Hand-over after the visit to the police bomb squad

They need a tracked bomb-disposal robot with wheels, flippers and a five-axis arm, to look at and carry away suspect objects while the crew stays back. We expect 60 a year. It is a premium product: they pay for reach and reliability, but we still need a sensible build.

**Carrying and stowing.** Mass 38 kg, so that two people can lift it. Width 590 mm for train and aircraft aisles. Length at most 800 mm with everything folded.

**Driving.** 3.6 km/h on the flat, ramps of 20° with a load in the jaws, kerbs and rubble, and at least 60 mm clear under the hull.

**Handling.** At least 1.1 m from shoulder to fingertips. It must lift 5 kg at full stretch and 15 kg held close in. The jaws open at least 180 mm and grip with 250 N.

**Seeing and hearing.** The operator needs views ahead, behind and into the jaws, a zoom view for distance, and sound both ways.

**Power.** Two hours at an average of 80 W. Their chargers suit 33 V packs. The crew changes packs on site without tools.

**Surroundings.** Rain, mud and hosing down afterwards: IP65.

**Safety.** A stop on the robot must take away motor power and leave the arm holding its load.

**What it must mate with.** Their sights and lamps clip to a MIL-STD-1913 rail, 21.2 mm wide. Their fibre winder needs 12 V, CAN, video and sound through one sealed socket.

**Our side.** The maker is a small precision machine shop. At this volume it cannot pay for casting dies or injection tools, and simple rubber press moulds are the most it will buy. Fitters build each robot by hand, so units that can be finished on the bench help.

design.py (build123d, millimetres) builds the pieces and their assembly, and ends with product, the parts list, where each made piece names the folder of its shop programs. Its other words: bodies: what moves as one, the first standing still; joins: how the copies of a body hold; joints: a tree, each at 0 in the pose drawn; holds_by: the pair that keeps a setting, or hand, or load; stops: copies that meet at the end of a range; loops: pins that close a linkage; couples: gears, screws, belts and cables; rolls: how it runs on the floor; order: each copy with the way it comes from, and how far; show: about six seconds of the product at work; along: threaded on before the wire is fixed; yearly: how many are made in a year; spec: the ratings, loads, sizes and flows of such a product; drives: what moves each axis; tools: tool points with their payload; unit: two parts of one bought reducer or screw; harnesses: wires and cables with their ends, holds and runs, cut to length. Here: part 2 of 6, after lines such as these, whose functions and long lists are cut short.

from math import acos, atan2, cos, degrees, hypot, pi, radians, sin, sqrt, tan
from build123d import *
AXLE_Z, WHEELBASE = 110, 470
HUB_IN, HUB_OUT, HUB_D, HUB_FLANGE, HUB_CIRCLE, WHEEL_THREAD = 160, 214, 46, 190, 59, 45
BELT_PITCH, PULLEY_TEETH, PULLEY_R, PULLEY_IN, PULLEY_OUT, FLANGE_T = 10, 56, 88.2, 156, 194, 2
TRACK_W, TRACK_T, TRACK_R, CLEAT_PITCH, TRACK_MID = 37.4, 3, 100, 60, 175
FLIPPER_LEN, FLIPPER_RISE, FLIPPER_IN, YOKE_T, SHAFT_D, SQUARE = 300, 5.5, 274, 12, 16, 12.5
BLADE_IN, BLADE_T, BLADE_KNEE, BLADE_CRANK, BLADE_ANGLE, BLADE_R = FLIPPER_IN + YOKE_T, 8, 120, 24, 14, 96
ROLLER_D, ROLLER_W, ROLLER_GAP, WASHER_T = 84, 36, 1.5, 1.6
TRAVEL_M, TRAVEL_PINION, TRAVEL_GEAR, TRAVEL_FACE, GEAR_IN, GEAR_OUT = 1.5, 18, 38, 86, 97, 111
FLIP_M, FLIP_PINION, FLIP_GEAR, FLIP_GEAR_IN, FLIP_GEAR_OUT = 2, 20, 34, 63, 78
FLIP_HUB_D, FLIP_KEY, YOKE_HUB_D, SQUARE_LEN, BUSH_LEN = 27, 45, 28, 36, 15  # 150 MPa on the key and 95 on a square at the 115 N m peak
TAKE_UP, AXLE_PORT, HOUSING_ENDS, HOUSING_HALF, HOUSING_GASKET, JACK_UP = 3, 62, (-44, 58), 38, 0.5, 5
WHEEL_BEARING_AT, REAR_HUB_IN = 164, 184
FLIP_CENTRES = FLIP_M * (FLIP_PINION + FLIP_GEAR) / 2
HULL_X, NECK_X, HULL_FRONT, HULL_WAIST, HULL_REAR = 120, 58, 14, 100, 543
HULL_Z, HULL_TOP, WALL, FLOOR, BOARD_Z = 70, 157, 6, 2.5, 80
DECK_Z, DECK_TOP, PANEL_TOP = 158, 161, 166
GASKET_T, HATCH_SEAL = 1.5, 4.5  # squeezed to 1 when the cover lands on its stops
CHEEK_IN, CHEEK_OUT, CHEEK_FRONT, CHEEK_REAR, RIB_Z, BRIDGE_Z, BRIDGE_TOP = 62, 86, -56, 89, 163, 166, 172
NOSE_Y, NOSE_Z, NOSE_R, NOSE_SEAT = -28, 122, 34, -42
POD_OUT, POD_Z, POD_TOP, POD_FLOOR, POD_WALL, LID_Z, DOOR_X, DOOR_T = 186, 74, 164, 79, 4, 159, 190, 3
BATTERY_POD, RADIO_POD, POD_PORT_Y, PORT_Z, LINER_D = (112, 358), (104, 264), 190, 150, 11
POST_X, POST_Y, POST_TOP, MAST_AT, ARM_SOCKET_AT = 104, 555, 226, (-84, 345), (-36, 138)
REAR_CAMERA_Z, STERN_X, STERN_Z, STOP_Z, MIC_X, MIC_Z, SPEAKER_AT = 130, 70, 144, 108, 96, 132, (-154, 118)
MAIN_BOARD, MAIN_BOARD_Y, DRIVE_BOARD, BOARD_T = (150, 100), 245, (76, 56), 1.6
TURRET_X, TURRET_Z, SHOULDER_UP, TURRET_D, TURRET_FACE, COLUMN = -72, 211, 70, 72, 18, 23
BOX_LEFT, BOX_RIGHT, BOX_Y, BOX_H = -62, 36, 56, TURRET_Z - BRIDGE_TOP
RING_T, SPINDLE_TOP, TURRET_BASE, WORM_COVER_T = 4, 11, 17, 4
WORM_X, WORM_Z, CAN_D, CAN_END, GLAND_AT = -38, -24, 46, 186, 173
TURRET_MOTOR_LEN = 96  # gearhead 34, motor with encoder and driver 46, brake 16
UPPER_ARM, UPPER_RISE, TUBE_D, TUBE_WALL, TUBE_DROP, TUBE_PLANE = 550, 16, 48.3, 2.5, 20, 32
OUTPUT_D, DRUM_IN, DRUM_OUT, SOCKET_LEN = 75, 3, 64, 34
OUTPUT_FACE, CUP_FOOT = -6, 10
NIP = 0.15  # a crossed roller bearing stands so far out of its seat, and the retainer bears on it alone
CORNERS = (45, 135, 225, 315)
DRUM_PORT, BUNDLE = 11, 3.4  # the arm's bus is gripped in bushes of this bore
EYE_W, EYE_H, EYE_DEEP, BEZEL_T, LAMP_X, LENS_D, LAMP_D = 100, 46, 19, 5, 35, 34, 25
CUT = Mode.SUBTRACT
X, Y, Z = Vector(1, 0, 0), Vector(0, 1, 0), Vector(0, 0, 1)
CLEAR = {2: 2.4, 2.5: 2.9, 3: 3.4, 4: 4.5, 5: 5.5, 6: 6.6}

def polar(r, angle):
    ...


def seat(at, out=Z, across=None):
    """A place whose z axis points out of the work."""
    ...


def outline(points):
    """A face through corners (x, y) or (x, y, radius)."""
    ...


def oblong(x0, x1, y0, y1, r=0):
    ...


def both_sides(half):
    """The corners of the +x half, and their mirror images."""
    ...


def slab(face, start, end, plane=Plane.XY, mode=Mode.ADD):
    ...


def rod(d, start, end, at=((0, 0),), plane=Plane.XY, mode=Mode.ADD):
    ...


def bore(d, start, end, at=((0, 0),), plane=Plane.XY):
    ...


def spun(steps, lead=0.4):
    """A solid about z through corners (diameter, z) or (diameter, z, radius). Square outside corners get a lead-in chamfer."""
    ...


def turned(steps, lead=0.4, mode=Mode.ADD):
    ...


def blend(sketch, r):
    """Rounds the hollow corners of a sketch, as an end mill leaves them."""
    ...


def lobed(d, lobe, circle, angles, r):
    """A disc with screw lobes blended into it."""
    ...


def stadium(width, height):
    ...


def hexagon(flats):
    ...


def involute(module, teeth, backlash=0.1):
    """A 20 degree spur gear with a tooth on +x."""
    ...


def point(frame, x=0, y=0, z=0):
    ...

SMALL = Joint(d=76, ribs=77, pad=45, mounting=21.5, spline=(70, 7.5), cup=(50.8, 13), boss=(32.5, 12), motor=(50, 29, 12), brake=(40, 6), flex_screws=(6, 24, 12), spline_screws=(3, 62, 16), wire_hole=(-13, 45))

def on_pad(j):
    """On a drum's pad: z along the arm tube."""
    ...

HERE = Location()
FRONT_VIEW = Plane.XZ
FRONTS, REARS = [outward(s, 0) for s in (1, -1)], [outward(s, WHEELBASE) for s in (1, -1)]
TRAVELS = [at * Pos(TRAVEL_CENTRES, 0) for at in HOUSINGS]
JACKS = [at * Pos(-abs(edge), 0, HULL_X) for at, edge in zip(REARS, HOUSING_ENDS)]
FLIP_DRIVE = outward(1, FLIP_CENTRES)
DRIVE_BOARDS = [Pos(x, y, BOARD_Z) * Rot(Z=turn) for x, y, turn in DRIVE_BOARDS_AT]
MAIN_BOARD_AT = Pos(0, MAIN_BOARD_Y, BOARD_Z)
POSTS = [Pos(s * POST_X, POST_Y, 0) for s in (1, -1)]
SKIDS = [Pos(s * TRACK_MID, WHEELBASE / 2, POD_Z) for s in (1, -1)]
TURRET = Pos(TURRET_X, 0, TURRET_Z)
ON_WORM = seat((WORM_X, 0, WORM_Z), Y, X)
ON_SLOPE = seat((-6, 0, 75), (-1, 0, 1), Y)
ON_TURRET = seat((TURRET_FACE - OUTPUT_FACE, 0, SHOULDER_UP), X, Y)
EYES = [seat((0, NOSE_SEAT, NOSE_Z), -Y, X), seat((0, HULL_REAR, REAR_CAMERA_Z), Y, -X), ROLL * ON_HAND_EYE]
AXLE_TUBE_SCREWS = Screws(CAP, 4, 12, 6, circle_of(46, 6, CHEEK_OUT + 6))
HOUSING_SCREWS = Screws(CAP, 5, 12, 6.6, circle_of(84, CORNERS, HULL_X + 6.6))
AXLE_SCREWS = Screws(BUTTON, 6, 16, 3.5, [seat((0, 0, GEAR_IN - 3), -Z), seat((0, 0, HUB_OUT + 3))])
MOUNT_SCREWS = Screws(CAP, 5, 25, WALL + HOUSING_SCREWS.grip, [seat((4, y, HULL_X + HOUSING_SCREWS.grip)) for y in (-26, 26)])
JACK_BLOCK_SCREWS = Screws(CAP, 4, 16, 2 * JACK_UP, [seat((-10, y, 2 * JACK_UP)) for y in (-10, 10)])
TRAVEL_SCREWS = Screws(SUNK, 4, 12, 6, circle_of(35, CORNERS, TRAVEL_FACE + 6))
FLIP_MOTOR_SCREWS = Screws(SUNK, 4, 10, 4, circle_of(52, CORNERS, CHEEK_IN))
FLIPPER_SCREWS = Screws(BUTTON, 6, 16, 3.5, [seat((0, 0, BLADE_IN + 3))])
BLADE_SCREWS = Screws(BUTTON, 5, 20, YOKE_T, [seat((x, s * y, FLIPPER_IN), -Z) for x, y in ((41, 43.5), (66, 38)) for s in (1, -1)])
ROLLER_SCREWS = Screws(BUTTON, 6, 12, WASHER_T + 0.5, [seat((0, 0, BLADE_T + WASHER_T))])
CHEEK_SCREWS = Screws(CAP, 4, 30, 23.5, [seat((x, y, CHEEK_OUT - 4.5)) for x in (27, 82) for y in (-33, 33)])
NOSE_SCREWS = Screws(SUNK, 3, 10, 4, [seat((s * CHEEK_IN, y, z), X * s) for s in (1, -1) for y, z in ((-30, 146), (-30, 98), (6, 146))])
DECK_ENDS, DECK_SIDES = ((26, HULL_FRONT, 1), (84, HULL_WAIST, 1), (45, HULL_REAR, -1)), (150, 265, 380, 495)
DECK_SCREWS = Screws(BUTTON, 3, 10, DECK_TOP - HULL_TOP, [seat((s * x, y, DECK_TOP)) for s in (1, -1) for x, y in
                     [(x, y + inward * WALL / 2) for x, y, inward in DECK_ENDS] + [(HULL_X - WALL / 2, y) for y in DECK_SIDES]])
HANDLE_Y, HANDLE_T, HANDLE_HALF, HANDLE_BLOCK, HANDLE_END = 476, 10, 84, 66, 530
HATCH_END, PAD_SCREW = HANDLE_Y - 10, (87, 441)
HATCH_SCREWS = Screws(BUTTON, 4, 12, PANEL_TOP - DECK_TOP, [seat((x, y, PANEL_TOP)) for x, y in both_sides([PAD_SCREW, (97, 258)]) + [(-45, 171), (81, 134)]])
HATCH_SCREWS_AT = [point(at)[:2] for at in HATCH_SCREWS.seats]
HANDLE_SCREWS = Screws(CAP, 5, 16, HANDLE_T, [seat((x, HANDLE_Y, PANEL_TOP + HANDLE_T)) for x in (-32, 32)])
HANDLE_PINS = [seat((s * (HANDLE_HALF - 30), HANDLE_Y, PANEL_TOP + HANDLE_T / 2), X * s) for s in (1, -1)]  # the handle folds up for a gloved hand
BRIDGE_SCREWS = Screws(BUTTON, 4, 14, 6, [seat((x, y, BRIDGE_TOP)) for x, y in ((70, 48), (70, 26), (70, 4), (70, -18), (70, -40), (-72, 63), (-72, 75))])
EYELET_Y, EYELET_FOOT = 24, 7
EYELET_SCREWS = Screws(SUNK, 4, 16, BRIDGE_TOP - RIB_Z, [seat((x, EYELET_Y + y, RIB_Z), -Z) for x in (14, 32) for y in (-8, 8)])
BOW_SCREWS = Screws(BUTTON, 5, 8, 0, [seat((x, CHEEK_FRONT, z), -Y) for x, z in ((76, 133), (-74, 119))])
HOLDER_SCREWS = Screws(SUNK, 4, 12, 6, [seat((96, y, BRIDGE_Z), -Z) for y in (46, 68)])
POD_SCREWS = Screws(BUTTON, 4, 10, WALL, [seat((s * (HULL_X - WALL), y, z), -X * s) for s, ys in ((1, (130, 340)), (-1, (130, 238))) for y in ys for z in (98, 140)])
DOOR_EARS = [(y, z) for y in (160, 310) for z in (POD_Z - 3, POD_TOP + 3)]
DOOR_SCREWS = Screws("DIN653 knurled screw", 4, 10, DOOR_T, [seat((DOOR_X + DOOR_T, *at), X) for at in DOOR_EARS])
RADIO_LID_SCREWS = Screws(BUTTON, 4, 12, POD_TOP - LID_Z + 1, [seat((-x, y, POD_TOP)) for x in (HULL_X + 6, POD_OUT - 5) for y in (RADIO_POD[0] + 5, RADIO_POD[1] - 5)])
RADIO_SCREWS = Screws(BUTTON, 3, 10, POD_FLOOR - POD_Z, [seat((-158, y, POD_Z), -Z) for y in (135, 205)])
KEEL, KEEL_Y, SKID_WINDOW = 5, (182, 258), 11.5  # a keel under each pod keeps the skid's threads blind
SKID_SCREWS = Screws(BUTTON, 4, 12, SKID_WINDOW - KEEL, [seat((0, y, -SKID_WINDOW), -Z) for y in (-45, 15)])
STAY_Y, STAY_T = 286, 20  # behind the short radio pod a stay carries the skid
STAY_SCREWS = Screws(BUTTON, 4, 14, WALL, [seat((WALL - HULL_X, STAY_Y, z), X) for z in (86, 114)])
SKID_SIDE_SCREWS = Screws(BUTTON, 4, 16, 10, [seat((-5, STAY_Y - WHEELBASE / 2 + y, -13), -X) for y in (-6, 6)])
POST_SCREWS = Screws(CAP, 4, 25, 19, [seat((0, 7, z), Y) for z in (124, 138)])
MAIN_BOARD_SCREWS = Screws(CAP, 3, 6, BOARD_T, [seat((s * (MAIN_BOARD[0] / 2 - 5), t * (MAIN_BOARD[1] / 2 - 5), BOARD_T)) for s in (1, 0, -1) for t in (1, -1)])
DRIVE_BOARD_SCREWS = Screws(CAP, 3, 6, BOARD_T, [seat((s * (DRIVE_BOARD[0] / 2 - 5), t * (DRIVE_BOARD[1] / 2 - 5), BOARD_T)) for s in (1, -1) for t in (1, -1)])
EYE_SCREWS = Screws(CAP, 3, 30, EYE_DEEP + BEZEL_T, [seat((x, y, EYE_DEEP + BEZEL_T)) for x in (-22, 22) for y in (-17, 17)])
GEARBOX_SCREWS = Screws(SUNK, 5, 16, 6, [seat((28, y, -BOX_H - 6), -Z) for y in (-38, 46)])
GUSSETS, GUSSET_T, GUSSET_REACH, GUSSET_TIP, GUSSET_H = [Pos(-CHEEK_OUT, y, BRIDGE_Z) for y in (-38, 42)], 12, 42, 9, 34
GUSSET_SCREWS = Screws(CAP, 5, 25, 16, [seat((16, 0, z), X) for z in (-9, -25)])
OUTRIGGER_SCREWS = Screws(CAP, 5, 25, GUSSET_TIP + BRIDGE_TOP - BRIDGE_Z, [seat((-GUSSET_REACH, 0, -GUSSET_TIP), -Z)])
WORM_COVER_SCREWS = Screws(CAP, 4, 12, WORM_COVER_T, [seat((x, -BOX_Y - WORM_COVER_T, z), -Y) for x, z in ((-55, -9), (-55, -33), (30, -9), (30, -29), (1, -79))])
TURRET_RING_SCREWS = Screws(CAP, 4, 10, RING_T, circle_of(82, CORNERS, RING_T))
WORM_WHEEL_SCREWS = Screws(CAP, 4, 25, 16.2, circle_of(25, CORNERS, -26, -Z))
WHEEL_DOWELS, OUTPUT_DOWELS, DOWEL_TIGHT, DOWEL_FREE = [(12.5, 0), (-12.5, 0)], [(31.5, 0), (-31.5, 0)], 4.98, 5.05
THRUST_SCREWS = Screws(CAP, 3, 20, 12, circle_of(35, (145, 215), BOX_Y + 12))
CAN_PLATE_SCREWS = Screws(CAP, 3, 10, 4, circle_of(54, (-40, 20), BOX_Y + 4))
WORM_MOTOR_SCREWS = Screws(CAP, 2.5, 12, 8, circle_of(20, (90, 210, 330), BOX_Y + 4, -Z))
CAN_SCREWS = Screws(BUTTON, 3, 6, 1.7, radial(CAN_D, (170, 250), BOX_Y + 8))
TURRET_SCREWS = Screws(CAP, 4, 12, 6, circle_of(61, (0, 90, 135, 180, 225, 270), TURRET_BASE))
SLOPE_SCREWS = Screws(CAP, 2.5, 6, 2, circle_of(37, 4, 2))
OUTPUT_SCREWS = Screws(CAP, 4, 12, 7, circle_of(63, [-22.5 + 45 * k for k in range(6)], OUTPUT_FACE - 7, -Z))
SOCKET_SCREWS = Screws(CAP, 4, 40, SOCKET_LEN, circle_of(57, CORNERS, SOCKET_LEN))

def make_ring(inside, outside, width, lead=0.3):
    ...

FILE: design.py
def make_jack_nut():
    with BuildPart() as p:
        slab(hexagon(8), 0, 4.7)
        bore(5, 0, 4.7)
    return p.part


AXLE_KEYS = (GEAR_IN + 2, REAR_HUB_IN + 2)


def make_rear_axle():
    with BuildPart() as p:
        turned([(0, GEAR_IN + 0.5), (19.97, GEAR_IN + 0.5), (19.97, 121), (20.01, 121.3), (20.01, 128), (23.5, 128), (23.5, WHEEL_BEARING_AT), (20.01, WHEEL_BEARING_AT),
                (20.01, WHEEL_BEARING_AT + 11.7), (19.97, WHEEL_BEARING_AT + 12), (19.97, HUB_OUT - 0.5), (0, HUB_OUT - 0.5)])
        for z in AXLE_KEYS:
            slab(oblong(-3, 3, z, z + 16, 3), 6.5, 11, Plane.YZ, CUT)  # DIN 6885 keyseat
        AXLE_SCREWS.tap()
    return p.part


def make_seal_collar():
    return make_ring(20.05, 25, REAR_HUB_IN - WHEEL_BEARING_AT - 12)


def make_end_washer():
    return make_ring(6.6, 26, 3, 0)


def gear(module, teeth, start, end, hole, key, key_top, hub=(), corner=0):
    low, *_, high = sorted([start, end] + [step[1] for step in hub])
    with BuildPart() as p:
        slab(involute(module, teeth), start, end)
        if hub:
            turned(hub)
        turned([(0, low), (hole + 0.8, low), (hole, low + 0.4), (hole, high - 0.4), (hole + 0.8, high), (0, high)], 0, CUT)
        slab(oblong(0, key_top, -key / 2, key / 2, corner), low, high, mode=CUT)  # DIN 6885 keyway
    return p.part


def make_travel_gear():
    return gear(TRAVEL_M, TRAVEL_GEAR, GEAR_IN, GEAR_OUT, 20, 6, 12.8, hub=[(0, GEAR_OUT), (31, GEAR_OUT, 0), (31, 120), (27.5, 120), (27.5, 121), (0, 121)])


def make_travel_pinion():
    return gear(TRAVEL_M, TRAVEL_PINION, GEAR_IN - 1, GEAR_OUT, 12.03, 4, 7.8)


def make_flipper_gear():
    start = FLIP_GEAR_OUT - FLIP_KEY
    return gear(FLIP_M, FLIP_GEAR, FLIP_GEAR_IN, FLIP_GEAR_OUT, SHAFT_D + 0.03, 5, 10.4, hub=[(0, start), (FLIP_HUB_D, start), (FLIP_HUB_D, FLIP_GEAR_IN, 0.8), (40, FLIP_GEAR_IN, 0), (0, FLIP_GEAR_OUT)], corner=0.5)


def make_flipper_pinion():
    return gear(FLIP_M, FLIP_PINION, FLIP_GEAR_IN, FLIP_GEAR_OUT, SHAFT_D + 0.03, 5, 10.4, corner=0.5)


def make_motor_mount():
    with BuildPart() as p:
        slab(oblong(-20, 20, -33, 33, 4), TRAVEL_FACE, TRAVEL_FACE + 6)
        for s in (1, -1):
            slab(oblong(-12, 11, s * 20, s * 33, 3), TRAVEL_FACE + 6, HULL_X - WALL)
        bore(24, TRAVEL_FACE, TRAVEL_FACE + 6)
        TRAVEL_SCREWS.clear()
        MOUNT_SCREWS.tap()
    return p.part


def make_travel_motor():
    f = TRAVEL_FACE
    with BuildPart() as p:  # gearhead, motor, brake and encoder
        turned([(12.1, f - 12), (12.1, f + 3), (23.96, f + 3), (23.96, f), (42, f), (42, f - 58), (40, f - 58), (40, f - 118), (36, f - 118), (36, f - 120), (40, f - 120),
                (40, f - 138), (32, f - 138), (32, f - 146), (0, f - 146), (0, f - 12)])
        TRAVEL_SCREWS.tap()
    return p.part


def make_travel_motor_shaft():
    with BuildPart() as p:
        turned([(0, TRAVEL_FACE - 11.9), (12, TRAVEL_FACE - 11.9), (12, GEAR_OUT), (0, GEAR_OUT)])
        slab(oblong(-2, 2, GEAR_IN, GEAR_OUT - 1, 2), 3.5, 7.5, Plane.YZ)
    return p.part


def make_flipper_motor():
    f = NECK_X
    with BuildPart() as p:
        turned([(16.1, f - 12), (16.1, f + 3), (29.9, f + 3), (29.9, f), (62, f), (62, f - 48), (56, f - 48), (56, f - 82), (40, f - 82), (40, f - 102), (0, f - 102), (0, f - 12)])
        FLIP_MOTOR_SCREWS.tap()
    return p.part


def make_flipper_motor_shaft():
    with BuildPart() as p:
        turned([(0, NECK_X - 11.9), (SHAFT_D, NECK_X - 11.9), (SHAFT_D, FLIP_GEAR_OUT), (0, FLIP_GEAR_OUT)])
        slab(oblong(-2.5, 2.5, FLIP_GEAR_IN, FLIP_GEAR_OUT - 0.4), 5, 10, Plane.YZ)
    return p.part


def make_flipper_shaft():
    end = BLADE_IN - 0.5
    with BuildPart() as p:
        rod(SHAFT_D, -end, end)
        for start, stop in ((BLADE_IN - SQUARE_LEN, end), (-end, SQUARE_LEN - BLADE_IN)):
            slab(oblong(-10, 10, -10, 10) - oblong(-SQUARE / 2 + 0.02, SQUARE / 2 - 0.02, -SQUARE / 2 + 0.02, SQUARE / 2 - 0.02), start, stop, mode=CUT)
        slab(oblong(-2.5, 2.5, -FLIP_GEAR_OUT, FLIP_KEY - FLIP_GEAR_OUT, 2.5), 5, 9, Plane.YZ, CUT)  # DIN 6885 keyseat
        FLIPPER_SCREWS.tap(HERE, Rot(X=180))
    return p.part


def make_flipper_sleeve():
    return make_ring(16.25, YOKE_HUB_D, BLADE_IN - SQUARE_LEN - HUB_OUT - 7.3)


def about_x(half):
    """The corners of the +y half, and their mirror images."""
    return half + [(x, -y, *r) for x, y, *r in reversed(half) if y]


def make_flipper_yoke():
    with BuildPart() as p:
        slab(outline(about_x([(-16, 14, 13), (10, 20, 20), (33, 52, 8), (76, 46, 7), (74, 29, 7), (50, 29, 12), (26, 0, 14)])), FLIPPER_IN, BLADE_IN)
        rod(YOKE_HUB_D, BLADE_IN - SQUARE_LEN, FLIPPER_IN)
        slab(oblong(-SQUARE / 2, SQUARE / 2, -SQUARE / 2, SQUARE / 2), BLADE_IN - SQUARE_LEN, BLADE_IN, mode=CUT)
        BLADE_SCREWS.clear()
    return p.part


def blade_plan():
    return outline(about_x([(84, 21, 16), (56, 27, 40), (28, 41, 6), (28, 55, 6), (FLIPPER_LEN + 23, 22, 23)]))


def make_flipper():
    back, end, tip = BLADE_KNEE + BLADE_CRANK / tan(radians(BLADE_ANGLE)), FLIPPER_LEN + 30, BLADE_IN - BLADE_CRANK
    shift, wide = BLADE_T * tan(radians(BLADE_ANGLE / 2)), BLADE_R + BLADE_T
    with BuildPart() as p:  # cranked round the tyre, so that the roller runs in the wheel's track
        slab(outline([(0, BLADE_IN), (BLADE_KNEE, BLADE_IN, BLADE_R), (back, tip, wide), (end, tip), (end, tip + BLADE_T), (back + shift, tip + BLADE_T, BLADE_R),
                      (BLADE_KNEE + shift, BLADE_IN + BLADE_T, wide), (0, BLADE_IN + BLADE_T)]), -60, 60, FRONT_VIEW)
        slab(blade_plan(), tip - 1, BLADE_IN + BLADE_T + 1, mode=Mode.INTERSECT)
        bore(9, tip, tip + BLADE_T, [(FLIPPER_LEN, 0)])
        BLADE_SCREWS.tap(through=BLADE_T)
    return p.part


def make_roller():
    near, far = -ROLLER_GAP - 0.2, -ROLLER_GAP - 0.2 - ROLLER_W
    with BuildPart() as p:
        turned([(13.6, near - 3), (50, near - 3), (58, near), (ROLLER_D, near, 12), (ROLLER_D, far, 12), (58, far), (50, far + 3), (13.6, far + 3)])
    return p.part


AXLE_HEAD, AXLE_SOCKET, SOCKET_DEPTH = 0.1 - ROLLER_GAP - ROLLER_W, 5.1, 4


def make_roller_axle():
    head, shoulder, floor = AXLE_HEAD + 2.5, -ROLLER_GAP - 3, AXLE_HEAD + SOCKET_DEPTH + 1.5
    with BuildPart() as p:
        turned([(0, AXLE_HEAD), (20, AXLE_HEAD), (20, head), (11.95, head), (11.95, shoulder), (8.96, shoulder), (8.96, BLADE_T - 0.5), (0, BLADE_T - 0.5)])
        turned([(0, AXLE_HEAD), (AXLE_SOCKET, AXLE_HEAD), (AXLE_SOCKET, floor), (0, floor + 0.3 * AXLE_SOCKET)], 0, CUT)
        slab(hexagon(AXLE_SOCKET + 0.02), AXLE_HEAD, AXLE_HEAD + SOCKET_DEPTH, mode=CUT)  # a key holds it while the screw is tightened
        ROLLER_SCREWS.tap()
    return p.part


def make_roller_spacer():
    return make_ring(9.1, 20, ROLLER_GAP + 3)


def make_skid():
    low = AXLE_Z - PULLEY_R + 4 - POD_Z
    with BuildPart() as p:  # carries the lower run over obstacles
        slab(outline(both_sides([(63, -KEEL), (66, -10, 2), (84, -10, 2), (87, 0), (105, 0), (150, low, 4)])), -5, 5, Plane.YZ)
        slab(oblong(-54, 34, low + 12, -SKID_WINDOW, 4), -5, 5, Plane.YZ, CUT)
        bore(CLEAR[4], low, 0, [point(at)[:2] for at in SKID_SCREWS.seats])
        SKID_SIDE_SCREWS.clear()
    return p.part


def make_skid_stay():
    foot, lug, ends = POD_Z - KEEL, 5 - TRACK_MID, (-STAY_Y - STAY_T / 2, STAY_T / 2 - STAY_Y)
    with BuildPart() as p:
        slab(outline([(-HULL_X, 76), (-HULL_X, 122), (-HULL_X - 14, 122, 4), (lug - 10, foot + 7, 3), (lug - 10, foot), (lug, foot), (lug, foot - 14), (lug + 8, foot - 14, 2), (lug + 8, foot, 3)]), *ends, FRONT_VIEW)
        slab(outline([(-HULL_X - 14, 81, 3), (-HULL_X - 14, 111, 3), (lug + 1, 76, 3)]), *ends, FRONT_VIEW, CUT)
        STAY_SCREWS.tap()
        SKID_SIDE_SCREWS.tap(SKIDS[1], through=8)
    return p.part


# ================================================================ Hull
def hull_plan(inset=0, r=12):
    return outline(both_sides([(NECK_X - inset, HULL_FRONT + inset, r if inset else 0), (NECK_X - inset, HULL_WAIST + inset, 10 + inset),
                               (HULL_X - inset, HULL_WAIST + inset, r), (HULL_X - inset, HULL_REAR - inset, r)]))


def gasket_seat(plan, r, stops):
    """A plan less the stops on its edge, which take the cover screws' pull"""
    with BuildSketch() as s:
        add(plan)
        with Locations(*stops):
            Circle(r, mode=CUT)
    return s.sketch


def deck_seat():
    ends = [(s * (x + step), y) for s in (1, -1) for step in (6, -6) for x, y, _ in DECK_ENDS]
    return gasket_seat(hull_plan(), 2.5, ends + [(s * HULL_X, y + step) for s in (1, -1) for step in (6, -6) for y in DECK_SIDES])


def make_hull():
    with BuildPart() as p:
        slab(hull_plan(), HULL_Z, DECK_Z)
        slab(deck_seat(), HULL_TOP, DECK_Z, mode=CUT)
        slab(hull_plan(WALL), HULL_Z + FLOOR, HULL_TOP, mode=CUT)
        posts = [MAIN_BOARD_AT * at for at in MAIN_BOARD_SCREWS.seats] + [board * at for board in DRIVE_BOARDS for at in DRIVE_BOARD_SCREWS.seats]
        rod(7, HULL_Z + FLOOR, BOARD_Z, [point(at)[:2] for at in posts])
        bore(63, 36, NECK_X, [(FLIP_CENTRES, AXLE_Z)], Plane.YZ)
        slab(Pos(WHEELBASE, AXLE_Z) * stadium(AXLE_PORT + 2 * TAKE_UP, AXLE_PORT), -HULL_X, HULL_X, Plane.YZ, CUT)
        bore(LINER_D, -HULL_X, HULL_X, [(POD_PORT_Y, PORT_Z)], Plane.YZ)
        bore(LINER_D, -HULL_X, 0, [(POD_PORT_Y + 26, PORT_Z - 8)], Plane.YZ)
        bore(10, -HULL_FRONT - WALL, -HULL_FRONT, [(0, 143)], FRONT_VIEW)
        for d, at in ((12, [(0, REAR_CAMERA_Z + 10)]), (16.25, [(-STERN_X, STERN_Z), (STERN_X, STERN_Z)]), (22.25, [(-STERN_X, STOP_Z)]), (7, [(-POST_X, PORT_Z), (POST_X, PORT_Z)])):
            bore(d, -HULL_REAR, -HULL_REAR + WALL + 3, at, FRONT_VIEW)
        bore(10, -HULL_WAIST - WALL, -HULL_WAIST, [(-MIC_X, MIC_Z), (MIC_X, MIC_Z)], FRONT_VIEW)
        MAIN_BOARD_SCREWS.tap(MAIN_BOARD_AT)
        DRIVE_BOARD_SCREWS.tap(*DRIVE_BOARDS)
        DECK_SCREWS.tap()
        CHEEK_SCREWS.tap(*FRONTS, through=WALL + 4)
        HOUSING_SCREWS.tap(*REARS, through=WALL)
        POST_SCREWS.tap(*POSTS, through=WALL + 2)
        EYE_SCREWS.tap(EYES[1], through=WALL)
        MOUNT_SCREWS.slots(TAKE_UP, *TRAVELS)
        JACK_BLOCK_SCREWS.tap(*JACKS, through=WALL)
        STAY_SCREWS.clear()
        POD_SCREWS.clear()
    return p.part


def make_deck_gasket():
    with BuildPart() as p:
        slab(deck_seat() - hull_plan(WALL), HULL_TOP, HULL_TOP + GASKET_T)
        DECK_SCREWS.clear()
    return p.part


def raised_panel():
    """Its tongue runs forward under the arm, over the flipper's drive board."""
    plan = outline([(95, 110, 12), (95, 200, 20), *both_sides([(111, 232, 20), (111, 420, 20), (88, 498, 20)]), (-60, 190, 9), (-60, 157, 12), (-21, 157, 9), (-21, 110, 12)])
    land = extrude(Pos(0, 0, DECK_TOP) * plan, 1.5, mode=Mode.PRIVATE)
    return land + extrude(Pos(0, 0, DECK_TOP + 1.5) * plan, PANEL_TOP - DECK_TOP - 1.5, taper=60, mode=Mode.PRIVATE)


def hatchway(grow=0):
    """It lays the hull's fuses and four boards open while the arm stays on"""
    sides = both_sides([(87, 234, 10), (87, 296, 20), (99, 320, 10), (99, 402, 10), (72, 432, 20), (72, 456, 10)])
    plan = outline([(71, 121, 10), (71, 200, 20), *sides, (-52, 204, 10), (-34, 204, 20), (-9, 180, 20), (-9, 121, 10)])
    return Face(plan.outer_wire().offset_2d(grow)) if grow else plan


def make_deck():
    with BuildPart() as p:
        add(raised_panel())
        slab(oblong(-HULL_X, HULL_X, 0, HATCH_END + 0.5), DECK_TOP, PANEL_TOP, mode=CUT)  # the handle's end of the panel stays
        slab(hull_plan() - hatchway(), DECK_Z, DECK_TOP)
        bore(16.25, DECK_Z, DECK_TOP, [ARM_SOCKET_AT])
        bore(5.4, DECK_Z, DECK_TOP, HATCH_SCREWS_AT)  # for M4 self-clinching nuts
        DECK_SCREWS.clear()
        HANDLE_SCREWS.tap(through=PANEL_TOP - DECK_Z)
    return p.part


def make_hatch():
    pad = [(88, 455, 5), (101, 416, 10), (101, 372, 2), (96, 372, 2), (94, 412, 20), (76, 437, 6)]
    with BuildPart() as p:
        add(raised_panel())
        slab(oblong(-HULL_X, HULL_X, HATCH_END, HULL_REAR), DECK_TOP, PANEL_TOP, mode=CUT)
        for s in (1, -1):  # a pad round each rear screw runs out into a rib
            slab(outline([(s * x, y, r) for x, y, r in pad]), PANEL_TOP, PANEL_TOP + 2)
        slab(hatchway(HATCH_SEAL + 1), DECK_TOP, DECK_TOP + 1, mode=CUT)  # the rim lands on the deck
        slab(hatchway(), DECK_TOP, PANEL_TOP - 3, mode=CUT)
        bore(16.25, DECK_TOP, PANEL_TOP, [MAST_AT])
        HATCH_SCREWS.clear(sunk=2)
    return p.part


def make_hatch_gasket():
    with BuildPart() as p:
        slab(hatchway(HATCH_SEAL) - hatchway(), DECK_TOP, DECK_TOP + GASKET_T)
    return p.part


def make_clinch_nut():
    with BuildPart() as p:
        turned([(4, 1.4), (5.44, 1.4), (5.44, 0), (8, 0), (8, -2), (6, -2), (6, -9), (0, -9), (0, -8), (4, -8)], 0)
    return p.part


def make_handle():
    top, middle, lug = PANEL_TOP + HANDLE_T, PANEL_TOP + HANDLE_T / 2, HANDLE_T / 2 - 0.3
    with BuildPart() as p:
        slab(outline(both_sides([(HANDLE_HALF, HANDLE_Y - 8), (HANDLE_HALF, 496, 8), (62, HANDLE_END, 10)])), PANEL_TOP, top)
        slab(outline(both_sides([(HANDLE_BLOCK + 0.2, HANDLE_Y - 9), (HANDLE_BLOCK + 0.2, 502, 8), (55, HANDLE_END - 10, 8)])), PANEL_TOP, top, mode=CUT)
        chamfer([e for level in (0, -1) for e in p.edges().group_by(Axis.Z)[level] if e.center().Y > HANDLE_Y], 1)
        slab(outline([(HANDLE_Y - lug, middle - lug, 4.5), (HANDLE_Y + 8, PANEL_TOP), (HANDLE_END, PANEL_TOP), (HANDLE_END, top), (HANDLE_Y + 8, top), (HANDLE_Y - lug, middle + lug, 4.5)]),
             -HANDLE_HALF, HANDLE_HALF, Plane.YZ, Mode.INTERSECT)
        bore(DOWEL_FREE, -HANDLE_HALF, HANDLE_HALF, [(HANDLE_Y, middle)], Plane.YZ)
    return p.part


def make_handle_block():
    with BuildPart() as p:
        slab(oblong(-HANDLE_BLOCK, HANDLE_BLOCK, HANDLE_Y - 8, HANDLE_Y + 8, 2), PANEL_TOP, PANEL_TOP + HANDLE_T)
        for s, at in zip((1, -1), HANDLE_PINS):
            bore(DOWEL_TIGHT, -4, 12, plane=Plane(at))
            slab(Pos(s * 46, HANDLE_Y) * oblong(-6, 6, -4.5, 4.5, 2.2), PANEL_TOP, PANEL_TOP + HANDLE_T, mode=CUT)  # to drive the pin out
        HANDLE_SCREWS.clear()
    return p.part


def cheek_side():
    return outline([(CHEEK_FRONT, HULL_Z, 46), (CHEEK_REAR, HULL_Z, 5), (CHEEK_REAR, BRIDGE_Z, 3), (CHEEK_FRONT, BRIDGE_Z, 10)])


def make_cheek_plate():
    with BuildPart() as p:
        slab(cheek_side(), NECK_X, CHEEK_IN, Plane.YZ)
        bore(18, NECK_X, CHEEK_IN, [(0, AXLE_Z)], Plane.YZ)
        CHEEK_SCREWS.clear(FRONTS[0])
        NOSE_SCREWS.clear(Pos(NECK_X + CHEEK_IN, 0, 0), pick=slice(3, 6))
    return p.part


def make_motor_plate():
    with BuildPart() as p:
        slab(cheek_side(), NECK_X, CHEEK_IN, Plane.YZ)
        bore(FLIP_HUB_D + 1, NECK_X, CHEEK_IN, [(0, AXLE_Z)], Plane.YZ)
        bore(30.2, NECK_X, CHEEK_IN, [(FLIP_CENTRES, AXLE_Z)], Plane.YZ)
        CHEEK_SCREWS.clear(FRONTS[0])
        NOSE_SCREWS.clear(pick=slice(3))
        FLIP_MOTOR_SCREWS.clear(FLIP_DRIVE)
    return p.part


def cheek(side):
    frame = FRONTS[side < 0]
    span = lambda a, b: sorted((side * a, side * b))
    with BuildPart() as p:
        slab(cheek_side(), *span(CHEEK_IN, CHEEK_OUT), Plane.YZ)
        chamfer(p.edges().group_by(Axis.X)[-1 if side > 0 else 0], 2)
        with BuildSketch(mode=Mode.PRIVATE) as room:  # for the flipper gears
            with Locations((0, AXLE_Z)):
                Circle(FLIP_M * (FLIP_GEAR + 3) / 2)
            with Locations((FLIP_CENTRES, AXLE_Z)):
                Circle(FLIP_M * (FLIP_PINION + 6) / 2)
            blend(room, 4)
        slab(room.sketch, *span(CHEEK_IN, FLIP_GEAR_OUT + 1), Plane.YZ, CUT)
        bore(26, *span(CHEEK_IN, CHEEK_OUT), [(0, AXLE_Z)], Plane.YZ)
        add(frame * spun([(0, CHEEK_OUT - 0.5), (26, CHEEK_OUT - 0.5), (27, CHEEK_OUT), (0, CHEEK_OUT)], 0), mode=CUT)
        CHEEK_SCREWS.clear(frame, sunk=4.5)
        AXLE_TUBE_SCREWS.tap(frame, through=7)
        BRIDGE_SCREWS.tap(pick=slice(5) if side > 0 else slice(5, 7))
        BOW_SCREWS.tap(pick=slice(1) if side > 0 else slice(1, 2))
        if side < 0:
            GUSSET_SCREWS.clear(*GUSSETS, sunk=CHEEK_OUT - CHEEK_IN - GUSSET_SCREWS.grip)
            WORM_COVER_SCREWS.tap(TURRET, pick=slice(4, 5))
    return p.part


def make_left_cheek():
    return cheek(1)


def make_right_cheek():
    return cheek(-1)


def make_nose():
    low, high, front = NOSE_Z - NOSE_R, NOSE_Z + NOSE_R, NOSE_Y - NOSE_R
    with BuildPart() as p:
        slab(outline([(front, low, NOSE_R), (HULL_FRONT, low), (HULL_FRONT, high), (front, high, NOSE_R)]), -NECK_X, NECK_X, Plane.YZ)
        slab(Pos(0, NOSE_Z) * outline(both_sides([(39, -24.5, 6), (52, -11, 6), (52, 11, 6), (39, 24.5, 6)])), -NOSE_SEAT, -front, FRONT_VIEW, CUT)
        slab(oblong(-49, 49, low + 4, high - 4, 10), -HULL_FRONT, -NOSE_SEAT - 8, FRONT_VIEW, CUT)
        bore(18, -NECK_X, 0, [(0, AXLE_Z)], Plane.YZ)
        slab(Pos(10, AXLE_Z) * stadium(FLIP_HUB_D + 21, FLIP_HUB_D + 1), 0, NECK_X, Plane.YZ, CUT)  # for the flipper gear's hub
        bore(12, 0, -NOSE_SEAT, [(0, NOSE_Z + 10)], FRONT_VIEW)
        NOSE_SCREWS.tap(through=12)
        EYE_SCREWS.tap(EYES[0], through=8)
    return p.part


def battery_bay(play=0):
    """One corner is fuller than the others, so that the pack goes in one way only."""
    front, rear, top = BATTERY_POD[0] + POD_WALL + play, BATTERY_POD[1] - POD_WALL - play, POD_TOP - POD_WALL - play
    return outline([(front, POD_FLOOR, 6), (rear, POD_FLOOR, 6), (rear, top, 18), (front, top, 6)])


def door_outline():
    with BuildSketch() as s:
        add(oblong(*BATTERY_POD, POD_Z, POD_TOP, 8))
        with Locations(*DOOR_EARS):
            Circle(5)
        blend(s, 5.5)
    return s.sketch

def make_battery_pod():
    with BuildPart() as p:  # opens outward between the wheels
        slab(oblong(*BATTERY_POD, POD_Z, POD_TOP, 8), HULL_X, DOOR_X - 9, Plane.YZ)
        slab(door_outline(), DOOR_X - 9, DOOR_X - 1, Plane.YZ)
        half = (KEEL_Y[1] - KEEL_Y[0]) / 2
        slab(Pos(KEEL_Y[0] + half, POD_Z) * outline(both_sides([(half, -KEEL), (half + KEEL, 0, 9.5), (half + 10, 0), (half + 10, 1)])), TRACK_MID - 7, DOOR_X - 1, Plane.YZ)
        rod(10, DOOR_X - 1, DOOR_X, DOOR_EARS, Plane.YZ)  # the door lands on the ears
        slab(oblong(*BATTERY_POD, POD_Z, POD_TOP, 8), DOOR_X - 1, DOOR_X, Plane.YZ, CUT)
        slab(battery_bay(), HULL_X + 6, DOOR_X, Plane.YZ, CUT)
        bore(LINER_D, HULL_X, HULL_X + 6, [(POD_PORT_Y, PORT_Z)], Plane.YZ)
        POD_SCREWS.tap(through=6, pick=slice(4))
        SKID_SCREWS.tap(SKIDS[0])
        DOOR_SCREWS.tap(through=9)
    return p.part


def make_battery_gasket():
    with BuildPart() as p:
        slab(oblong(*BATTERY_POD, POD_Z, POD_TOP, 8) - battery_bay(), DOOR_X - 1, DOOR_X - 1 + GASKET_T, Plane.YZ)
    return p.part


def make_battery_door():
    with BuildPart() as p:
        slab(door_outline(), DOOR_X, DOOR_X + DOOR_T, Plane.YZ)
        DOOR_SCREWS.clear()
    return p.part


def make_battery():
    """Ten upright 32650 cells of 6 Ah, 32.4 x 70: seven along the back and three nested before them take 227 x 60.5 of the case's 234 x 60.8."""
    well = DOOR_X - 24
    with BuildPart() as p:  # the protection board lies under the plug's well
        slab(battery_bay(0.4), HULL_X + 6.2, DOOR_X, Plane.YZ)
        slab(outline([(HULL_X, 145), (HULL_X + 12, 145), (HULL_X + 24, 152), (well, 152, 4), (well, 108), (DOOR_X, 108), (DOOR_X, POD_TOP), (HULL_X, POD_TOP)]), -214, -180, FRONT_VIEW, CUT)
        slab(oblong(217, 263, 94, 146, 5), well, DOOR_X, Plane.YZ, CUT)
        slab(oblong(216, 264, 114, 126), DOOR_X - 4, DOOR_X - 1, Plane.YZ)  # pull strap across a finger well
    return p.part


def radio_plan():
    return oblong(-POD_OUT, -HULL_X, *RADIO_POD, 4)


def radio_bay():
    return oblong(POD_WALL - POD_OUT, -HULL_X - 6, RADIO_POD[0] + POD_WALL, RADIO_POD[1] - POD_WALL, 14)


def radio_seat():
    return gasket_seat(radio_plan(), 4, [(-x, y) for x in (HULL_X, POD_OUT) for y in RADIO_POD])


def make_radio_pod():
    grille = [SPEAKER_AT] + [tuple(Vector(SPEAKER_AT) + Vector(polar(7, 60 * k)))[:2] for k in range(6)]
    with BuildPart() as p:
        slab(radio_plan(), POD_Z, LID_Z)
        slab(oblong(-TRACK_MID - 7, 7 - TRACK_MID, *KEEL_Y, 4), POD_Z - KEEL, POD_Z)
        slab(radio_seat(), LID_Z - 1, LID_Z, mode=CUT)
        slab(radio_bay(), POD_FLOOR, LID_Z, mode=CUT)
        bore(LINER_D, -HULL_X - 6, -HULL_X, [(POD_PORT_Y, PORT_Z), (POD_PORT_Y + 26, PORT_Z - 8)], Plane.YZ)
        bore(3.4, -RADIO_POD[1], POD_WALL - RADIO_POD[1], grille, FRONT_VIEW)
        POD_SCREWS.tap(through=6, pick=slice(4, 8))
        SKID_SCREWS.tap(SKIDS[1])
        RADIO_LID_SCREWS.tap()
        RADIO_SCREWS.clear()
    return p.part


def make_radio_gasket():
    with BuildPart() as p:
        slab(radio_seat() - radio_bay(), LID_Z - 1, LID_Z - 1 + GASKET_T)
        RADIO_LID_SCREWS.clear()
    return p.part


def make_radio_lid():
    with BuildPart() as p:
        slab(radio_plan(), LID_Z, POD_TOP)
        RADIO_LID_SCREWS.clear()
    return p.part


def make_radio():
    floor = POD_FLOOR
    with BuildPart() as p:
        slab(oblong(-180, -146, 120, 220, 3), floor, floor + 34)
        for y in range(126, 216, 8):
            slab(oblong(-150, -146, y, y + 4), floor, floor + 34, mode=CUT)
        RADIO_SCREWS.tap()
    return p.part


def make_speaker():
    with BuildPart() as p:
        turned([(0, 2), (22, 0), (27, 0), (27, 4), (16, 7), (16, 12), (0, 12)], 0)
    return p.part


def make_microphone():
    with BuildPart() as p:
        turned([(0, -9), (9.9, -9), (9.9, 0), (13, 0), (13, 2), (0, 2)])
    return p.part


def make_stop_button():
    """The mushroom stands 8 beyond the antenna post and the camera's screws, twice its stroke, and 2 short of the tyres."""
    with BuildPart() as p:
        turned([(0, -26), (18, -26), (18, -13), (22, -13), (22, 0), (29, 0), (29, 14), (20, 14), (20, 23), (40, 26), (40, 35, 5), (0, 35)])
    return p.part


def make_stop_button_nut():
    with BuildPart() as p:
        slab(hexagon(25), 0, 3)
        bore(22, 0, 3)
    return p.part


def make_power_switch():
    with BuildPart() as p:
        turned([(0, -26), (14, -26), (14, -13), (16, -13), (16, 0), (20, 0), (18, 2), (12, 2), (12, 3.5), (0, 3.5)])
    return p.part


def make_tie_mount():
    with BuildPart() as p:  # the bundle lies along x
        slab(oblong(-6, 6, -6, 6, 1.5), 0, 1)
        slab(oblong(-3.5, 3.5, -2, 2), 1, 4)
        slab(oblong(-1.6, 1.6, -2, 2), 1, 2.8, mode=CUT)
    return p.part


def make_cable_clip():
    with BuildPart() as p:
        slab(oblong(-2.4, 2.4, -2.4, 2.4, 2), -3, 3)
        bore(2.9, -3, 3)
    return p.part


def make_panel_socket():
    with BuildPart() as p:
        turned([(0, -13), (16, -13), (16, 0), (24, 0), (24, 3), (17, 3), (17, 16), (13, 16), (13, 5), (0, 5)])
    return p.part


def make_panel_nut():
    with BuildPart() as p:
        slab(hexagon(19), 0, 3)
        bore(16, 0, 3)
    return p.part


PLUG_OUTLET = seat((0, 0, 44), (-0.55, 0.6, 0.58))


def make_arm_plug():
    with BuildPart() as p:
        turned([(0, 5.5), (12.9, 5.5), (12.9, 16), (16.5, 16), (16.5, 5), (23, 5), (23, 22), (19, 24), (22, 40), (22, 54, 10), (0, 54)])
        add(PLUG_OUTLET * spun([(0, 0), (19, 0), (17, 16), (10, 22), (8, 40), (0, 40)], 0))
    return p.part


def make_antenna_post():
    with BuildPart() as p:
        turned([(0, 116), (28, 116), (28, POST_TOP), (10, POST_TOP, 0), (10, POST_TOP - 14), (8.5, POST_TOP - 14), (8.5, PORT_Z - 4), (0, PORT_Z - 6.55)], 1)
        slab(oblong(-14, 14, -15, HULL_REAR - POST_Y), 116, POST_TOP, mode=CUT)
        bore(7, 0, 14, [(0, PORT_Z)], FRONT_VIEW)
        POST_SCREWS.clear(sunk=8)
    return p.part


def make_antenna_socket():
    with BuildPart() as p:  # TNC
        turned([(0, -10), (10, -10), (10, 0), (16, 0), (16, 3), (11.1, 3), (11.1, 11), (0, 11)])
    return p.part


def make_antenna():
    with BuildPart() as p:
        turned([(0, 12), (11.1, 12), (11.1, 3), (15, 3), (15, 8), (19, 12), (19, 30), (15, 50), (14, 170), (7, 205), (7, 250), (9, 252), (8, 264, 3), (0, 264)])
    return p.part


def make_mast():
    with BuildPart() as p:
        turned([(0, -10), (16, -10), (16, 0), (37, 0), (37, 4), (32, 4), (32, 26), (34, 26), (34, 46), (30, 48), (30, 60, 3), (18, 62), (8, 125), (6, 128), (6, 254, 2), (0, 254)])
    return p.part


def make_bridge():
    left, right = TURRET_X + BOX_LEFT, TURRET_X + BOX_RIGHT
    with BuildPart() as p:
        slab(outline([(left - 2, -BOX_Y), (right, -BOX_Y), (right, 10, 6), (44, 10, 16), (60, -16, 16), (60, -64, 3), (84, -64, 3), (110, 10, 4), (88, 34, 3.5), (108, 38, 3), (108, 78, 4), (66, 78, 4),
                      (56, 40, 8), (-26, 40, 6), (-34, 60, 4), (-58, 60, 4), (-58, 81, 4), (-84, 81, 4), (-84, BOX_Y - 1, 4), (left - 2, BOX_Y - 1, 3)]), BRIDGE_Z, BRIDGE_TOP)
        slab(oblong(1 - NECK_X, NECK_X - 1, 10, 37.5, 4), RIB_Z, BRIDGE_Z)  # ties the cheeks together
        slab(outline([(41, 17, 3.2), (63, 17, 3.2), (58, 42, 3.2)]), BRIDGE_TOP - 2, BRIDGE_TOP, mode=CUT)
        BRIDGE_SCREWS.clear()
        GEARBOX_SCREWS.clear(TURRET)
        OUTRIGGER_SCREWS.clear(*GUSSETS)
        EYELET_SCREWS.clear()
        HOLDER_SCREWS.clear()
    return p.part


def make_gusset():
    tip = -GUSSET_REACH - 6
    with BuildPart() as p:
        slab(outline([(0, 0), (tip, 0), (tip, -GUSSET_TIP), (tip + 13, -GUSSET_TIP, 3), (-14, -GUSSET_H, 4), (0, -GUSSET_H)]), -GUSSET_T / 2, GUSSET_T / 2, FRONT_VIEW)
        GUSSET_SCREWS.tap()
        OUTRIGGER_SCREWS.clear()
    return p.part


def make_lifting_eye():
    with BuildPart() as p:
        slab(outline([(8, BRIDGE_TOP), (38, BRIDGE_TOP), (38, 230, 12), (8, 230, 12)]), -EYELET_Y - 4, 4 - EYELET_Y, FRONT_VIEW)
        slab(oblong(8, 38, EYELET_Y - 13, EYELET_Y + 13, 3), BRIDGE_TOP, BRIDGE_TOP + EYELET_FOOT)  # the hanging robot pulls across the plate
        bore(17, -EYELET_Y - 4, 4 - EYELET_Y, [(23, 213)], FRONT_VIEW)
        EYELET_SCREWS.tap(through=EYELET_FOOT)
    return p.part


def make_tool_holder():
    with BuildPart() as p:
        slab(outline([(86, BRIDGE_TOP), (106, BRIDGE_TOP), (106, BRIDGE_TOP + 23, 10), (86, BRIDGE_TOP + 23, 10)]), -76, -38, FRONT_VIEW)
        bore(8.2, -76, -38, [(96, BRIDGE_TOP + 15)], FRONT_VIEW)
        HOLDER_SCREWS.tap()
    return p.part


def bare_board(size, screws):
    with BuildPart() as p:
        slab(oblong(-size[0] / 2, size[0] / 2, -size[1] / 2, size[1] / 2, 3), 0, BOARD_T)
        bore(3.2, 0, BOARD_T, [point(at)[:2] for at in screws.seats])
    return p.part


def make_main_board():
    return bare_board(MAIN_BOARD, MAIN_BOARD_SCREWS)


def make_drive_board():
    return bare_board(DRIVE_BOARD, DRIVE_BOARD_SCREWS)


# ================================================================ Three-window cameras
LAMPS = [(-LAMP_X, 0), (LAMP_X, 0)]


def eye_room(play):
    with BuildSketch() as s:
        Circle(19 - play)
        with Locations(*LAMPS):
            Circle(12.5 - play)
        Rectangle(2 * LAMP_X, 18 - 2 * play)
        blend(s, 2 + play)
    return s.sketch


def make_camera_case():
    with BuildPart() as p:
        slab(stadium(EYE_W, EYE_H), 0, EYE_DEEP)
        slab(eye_room(0), 2, EYE_DEEP, mode=CUT)
        bore(12, 0, 2, [(0, 10)])
        EYE_SCREWS.clear()
    return p.part


def make_camera_bezel():
    with BuildPart() as p:
        slab(stadium(EYE_W, EYE_H), EYE_DEEP, EYE_DEEP + BEZEL_T)
        for d, at in ((LENS_D, [(0, 0)]), (LAMP_D, LAMPS)):
            bore(d, EYE_DEEP, EYE_DEEP + BEZEL_T, at)
            bore(d + 2, EYE_DEEP, EYE_DEEP + 3, at)
        chamfer(p.edges().group_by(Axis.Z)[-1], 0.8)
        EYE_SCREWS.clear()
    return p.part


def make_glass(d, thick):
    with BuildPart() as p:
        rod(d, 0, thick)
    return p.part


def make_camera_module():
    with BuildPart() as p:
        slab(eye_room(0.2), 2, 6)
        turned([(0, 6), (37.4, 6, 0), (37.4, EYE_DEEP), (31, EYE_DEEP), (22, 12), (15, 12), (15, 17), (11, 17), (0, 18)], 0)
        add([Pos(*at) * spun([(0, 6), (24, 6), (24, 18), (22, 18), (8, 10), (5, 10), (5, 13, 2), (0, 13)], 0) for at in LAMPS])
    return p.part


# ================================================================ Turret
def lead_in(d, z, outward=1, size=0.5, frame=HERE):
    """A chamfer at the mouth of a milled bore."""
    add(frame * spun([(0, z - outward * size), (d, z - outward * size), (d + 2 * size, z), (0, z)], 0), mode=CUT)


CAN_WIRE_HOLE = (16.5, 2)


def make_turret_gearbox():
    with BuildPart() as p:
        slab(outline([(BOX_LEFT, -BOX_H), (BOX_RIGHT, -BOX_H), (BOX_RIGHT, 0, 2), (BOX_LEFT, 0, 8)]), -BOX_Y, BOX_Y, FRONT_VIEW)
        with BuildSketch(Plane.XY.offset(-BOX_H)) as room:
            Circle(33)
            add(oblong(-50.5, -14, -48, 48, 6))
            blend(room, 3)
        extrude(amount=BOX_H - 13.5, mode=CUT)
        bore(60, -10, 0)  # crossed roller bearing 35 x 60 x 10
        bore(54, -14, 0)
        lead_in(60, 0)
        bore(23.98, -BOX_Y, BOX_Y, plane=Plane(ON_WORM))  # seats for 7901, bored in one pass
        bore(7, 44, BOX_Y, [CAN_WIRE_HOLE], Plane(ON_WORM))
        bore(12, -14, 0, [(-43, 40)])
        GEARBOX_SCREWS.tap()
        OUTRIGGER_SCREWS.tap(*[TURRET.inverse() * at for at in GUSSETS])
        WORM_COVER_SCREWS.tap(pick=slice(4))
        TURRET_RING_SCREWS.tap()
        CAN_PLATE_SCREWS.tap(ON_WORM)
        THRUST_SCREWS.tap(ON_WORM)
    return p.part


def make_grease_plug():
    with BuildPart() as p:
        turned([(0, -7), (13.4, -7), (13.4, 0), (17, 0), (16, 1.2), (0, 1.2)])
    return p.part


def make_worm_cover():
    with BuildPart() as p:
        slab(outline([(BOX_LEFT, 0, 6), (BOX_LEFT, -40, 4), (-28, -40, 4), (-9, -87, 5), (10, -87, 5), (12, -40, 4), (BOX_RIGHT, -40, 4), (BOX_RIGHT, 0, 3)]), BOX_Y, BOX_Y + WORM_COVER_T, FRONT_VIEW)
        WORM_COVER_SCREWS.clear()
    return p.part


def make_turret_ring():
    with BuildPart() as p:
        slab(lobed(78, 11, 82, CORNERS, 4), NIP, RING_T)
        rod(59.6, 0, NIP)  # bears on the outer ring
        bore(50, 0, RING_T)
        TURRET_RING_SCREWS.clear()
    return p.part


def make_turret_spindle():
    with BuildPart() as p:
        turned([(14, -9.8), (35, -9.8), (35, 0), (42, 0), (42, RING_T + 0.6), (TURRET_D, RING_T + 0.6), (TURRET_D, SPINDLE_TOP), (14, SPINDLE_TOP)])
        bore(DOWEL_TIGHT, -10, SPINDLE_TOP, WHEEL_DOWELS)
        WORM_WHEEL_SCREWS.tap()
        TURRET_SCREWS.tap(through=6.4)
    return p.part


def make_worm_wheel():
    with BuildPart() as p:
        turned([(14, -30), (59.8, -30), (59.8, -18), (42, -18), (42, -10), (14, -10)])
        add([Rot(Z=9 * k) * Solid.extrude(Pos(0, 0, -30) * outline([(28.1, -0.6), (31, -1.6), (31, 1.6), (28.1, 0.6)]), Z * 12) for k in range(40)], mode=CUT)
        bore(DOWEL_FREE, -30, -10, WHEEL_DOWELS)
        WORM_WHEEL_SCREWS.clear(sunk=4)
    return p.part


def make_worm():
    crests = [(d, 4.7 * k + z) for k in range(-3, 4) for d, z in ((12.4, -1.8), (16, -1.1), (16, 1.1), (12.4, 1.8))]
    with BuildPart() as p:
        turned([(0, 1 - BOX_Y), (12.01, 1 - BOX_Y), (12.01, 6.5 - BOX_Y), (14.5, 6.5 - BOX_Y), (14.5, -20), *crests, (14.5, 20), (14.5, BOX_Y - 6), (12.01, BOX_Y - 6), (12.01, BOX_Y + 8), (0, BOX_Y + 8)])
        slab(flatted(6.04), BOX_Y - 5, BOX_Y + 8, mode=CUT)
    return p.part


def flatted(d):
    with BuildSketch() as s:
        Circle(d / 2)
        add(oblong(d / 2 - 0.5, d, -d, d), mode=CUT)
    return s.sketch


def make_can_plate():
    with BuildPart() as p:
        slab(lobed(CAN_D, 10, 54, (-40, 20), 3.5), BOX_Y, BOX_Y + 4)
        rod(CAN_D - 3.1, BOX_Y + 4, BOX_Y + 12)
        chamfer(p.edges().group_by(Axis.Z)[-1], 0.5)
        bore(13, BOX_Y, BOX_Y + 12)
        bore(18, BOX_Y, BOX_Y + 0.5)
        bore(7, BOX_Y, BOX_Y + 12, [CAN_WIRE_HOLE])
        CAN_PLATE_SCREWS.clear()
        THRUST_SCREWS.clear()
        WORM_MOTOR_SCREWS.clear(sunk=4)
        CAN_SCREWS.tap(early=0.5)
    return p.part


def make_motor_can():
    with BuildPart() as p:
        turned([(CAN_D - 3, BOX_Y + 4), (CAN_D, BOX_Y + 4), (CAN_D, CAN_END, 6), (0, CAN_END), (0, CAN_END - 4), (CAN_D - 3, CAN_END - 4)])
        bore(10, 0, CAN_D, [(0, GLAND_AT)], FRONT_VIEW)
        CAN_SCREWS.clear()
    return p.part


def make_turret_motor():
    f = BOX_Y + 12
    with BuildPart() as p:
        turned([(6.1, f + 8), (6.1, f - 2), (12.96, f - 2), (12.96, f), (26, f), (26, f + 34), (25, f + 34), (25, f + 36), (26, f + 36), (26, f + TURRET_MOTOR_LEN), (0, f + TURRET_MOTOR_LEN), (0, f + 8)])
        WORM_MOTOR_SCREWS.tap()
    return p.part


def make_turret_motor_shaft():
    with BuildPart() as p:
        slab(flatted(6), BOX_Y - 4, BOX_Y + 9)
        rod(6, BOX_Y + 9, BOX_Y + 19.9)
    return p.part


def make_turret():
    back, base = TURRET_FACE - 7, TURRET_BASE
    with BuildPart() as p:
        slab(outline([(back, -COLUMN), (back, COLUMN), (-11, COLUMN, 6), (-COLUMN, 11, 6), (-COLUMN, -11, 6), (-11, -COLUMN, 6)]), base, 95)
        split(bisect_by=Plane(ON_SLOPE), keep=Keep.BOTTOM)
        with BuildSketch(Plane.YZ.offset(back)) as flange:
            with Locations((0, SHOULDER_UP)):
                Circle(OUTPUT_D / 2)
            add(oblong(-COLUMN, COLUMN, base, SHOULDER_UP))
            blend(flange, 9)
        extrude(amount=7)
        rod(TURRET_D, SPINDLE_TOP, base)
        slab(outline(both_sides([(34, base), (31, base, 5.5), (COLUMN, base + 15, 5.5), (COLUMN, base + 18)])), 5, 8, Plane.YZ)
        for s in (1, -1):
            slab(outline([(back, s * COLUMN), (back, s * 37.4), (back - 13, s * COLUMN, 8.5), (back - 20, s * COLUMN), (back - 20, s * 20)]), SHOULDER_UP - 1.5, SHOULDER_UP + 1.5)
        bore(24, 10, SHOULDER_UP - 6, [(-3, 0)])  # cable way
        bore(20, -4, TURRET_FACE, [(0, SHOULDER_UP)], Plane.YZ)
        bore(28, -16, 0, plane=Plane(ON_SLOPE))
        TURRET_SCREWS.clear()
        bore(DOWEL_FREE, OUTPUT_FACE - 5.5, OUTPUT_FACE, OUTPUT_DOWELS, Plane(ON_TURRET))
        OUTPUT_SCREWS.clear(ON_TURRET)
        SLOPE_SCREWS.tap(ON_SLOPE)
    return p.part


def make_turret_cover():
    with BuildPart() as p:
        slab(oblong(-22.5, 22.5, -24, 23, 22), 0, 2)
        SLOPE_SCREWS.clear()
    return p.part


# ================================================================ Shoulder and elbow drums (z from the bearing retainer's outer face, x along the tube)
def drum_section(j, lobe=8):
    return lobed(j.d, lobe, j.ribs, CORNERS, 5.5)


def make_drum(j=SMALL):
    with BuildPart() as p:
        slab(drum_section(j), DRUM_IN + NIP, DRUM_OUT)
        with BuildSketch(Plane.XY.offset(TUBE_PLANE - 25)) as neck:
            add(drum_section(j))
            add(outline([polar(j.d / 2, -99), (j.pad, -TUBE_DROP - 25), (j.pad, 25 - TUBE_DROP), polar(j.d / 2 - 0.5, 34), (0, 0)]))  # flat pad for the tube
            blend(neck, 5.5)
        extrude(amount=50)
        bore(66, DRUM_IN, DRUM_IN + 8)  # crossed roller bearing 50 x 66 x 8
        bore(56, DRUM_IN, j.spline_at)
        bore(j.cup + 3.6, j.cup_at - 1.5, j.spline_at)
        bore(j.bore, j.spline_at, DRUM_OUT)
        lead_in(66, DRUM_IN + NIP, -1)
        lead_in(j.bore, DRUM_OUT, size=0.3)
        bore(DRUM_PORT, 26, j.pad, [j.wire_hole], Plane.YZ)
        j.retainer_screws.tap()
        j.cap_screws.tap()
        j.spline_screws.tap()
        SOCKET_SCREWS.tap(on_pad(j), pick=slice(1, 4))
        SOCKET_SCREWS.tap(on_pad(j), pick=slice(1), through=11)
    return p.part


def make_bearing_retainer(j=SMALL):
    with BuildPart() as p:
        slab(drum_section(j, 9), 0, DRUM_IN)
        bore(55, 0, DRUM_IN)
        bore(60, 0.8, DRUM_IN)
        j.retainer_screws.clear()
    return p.part
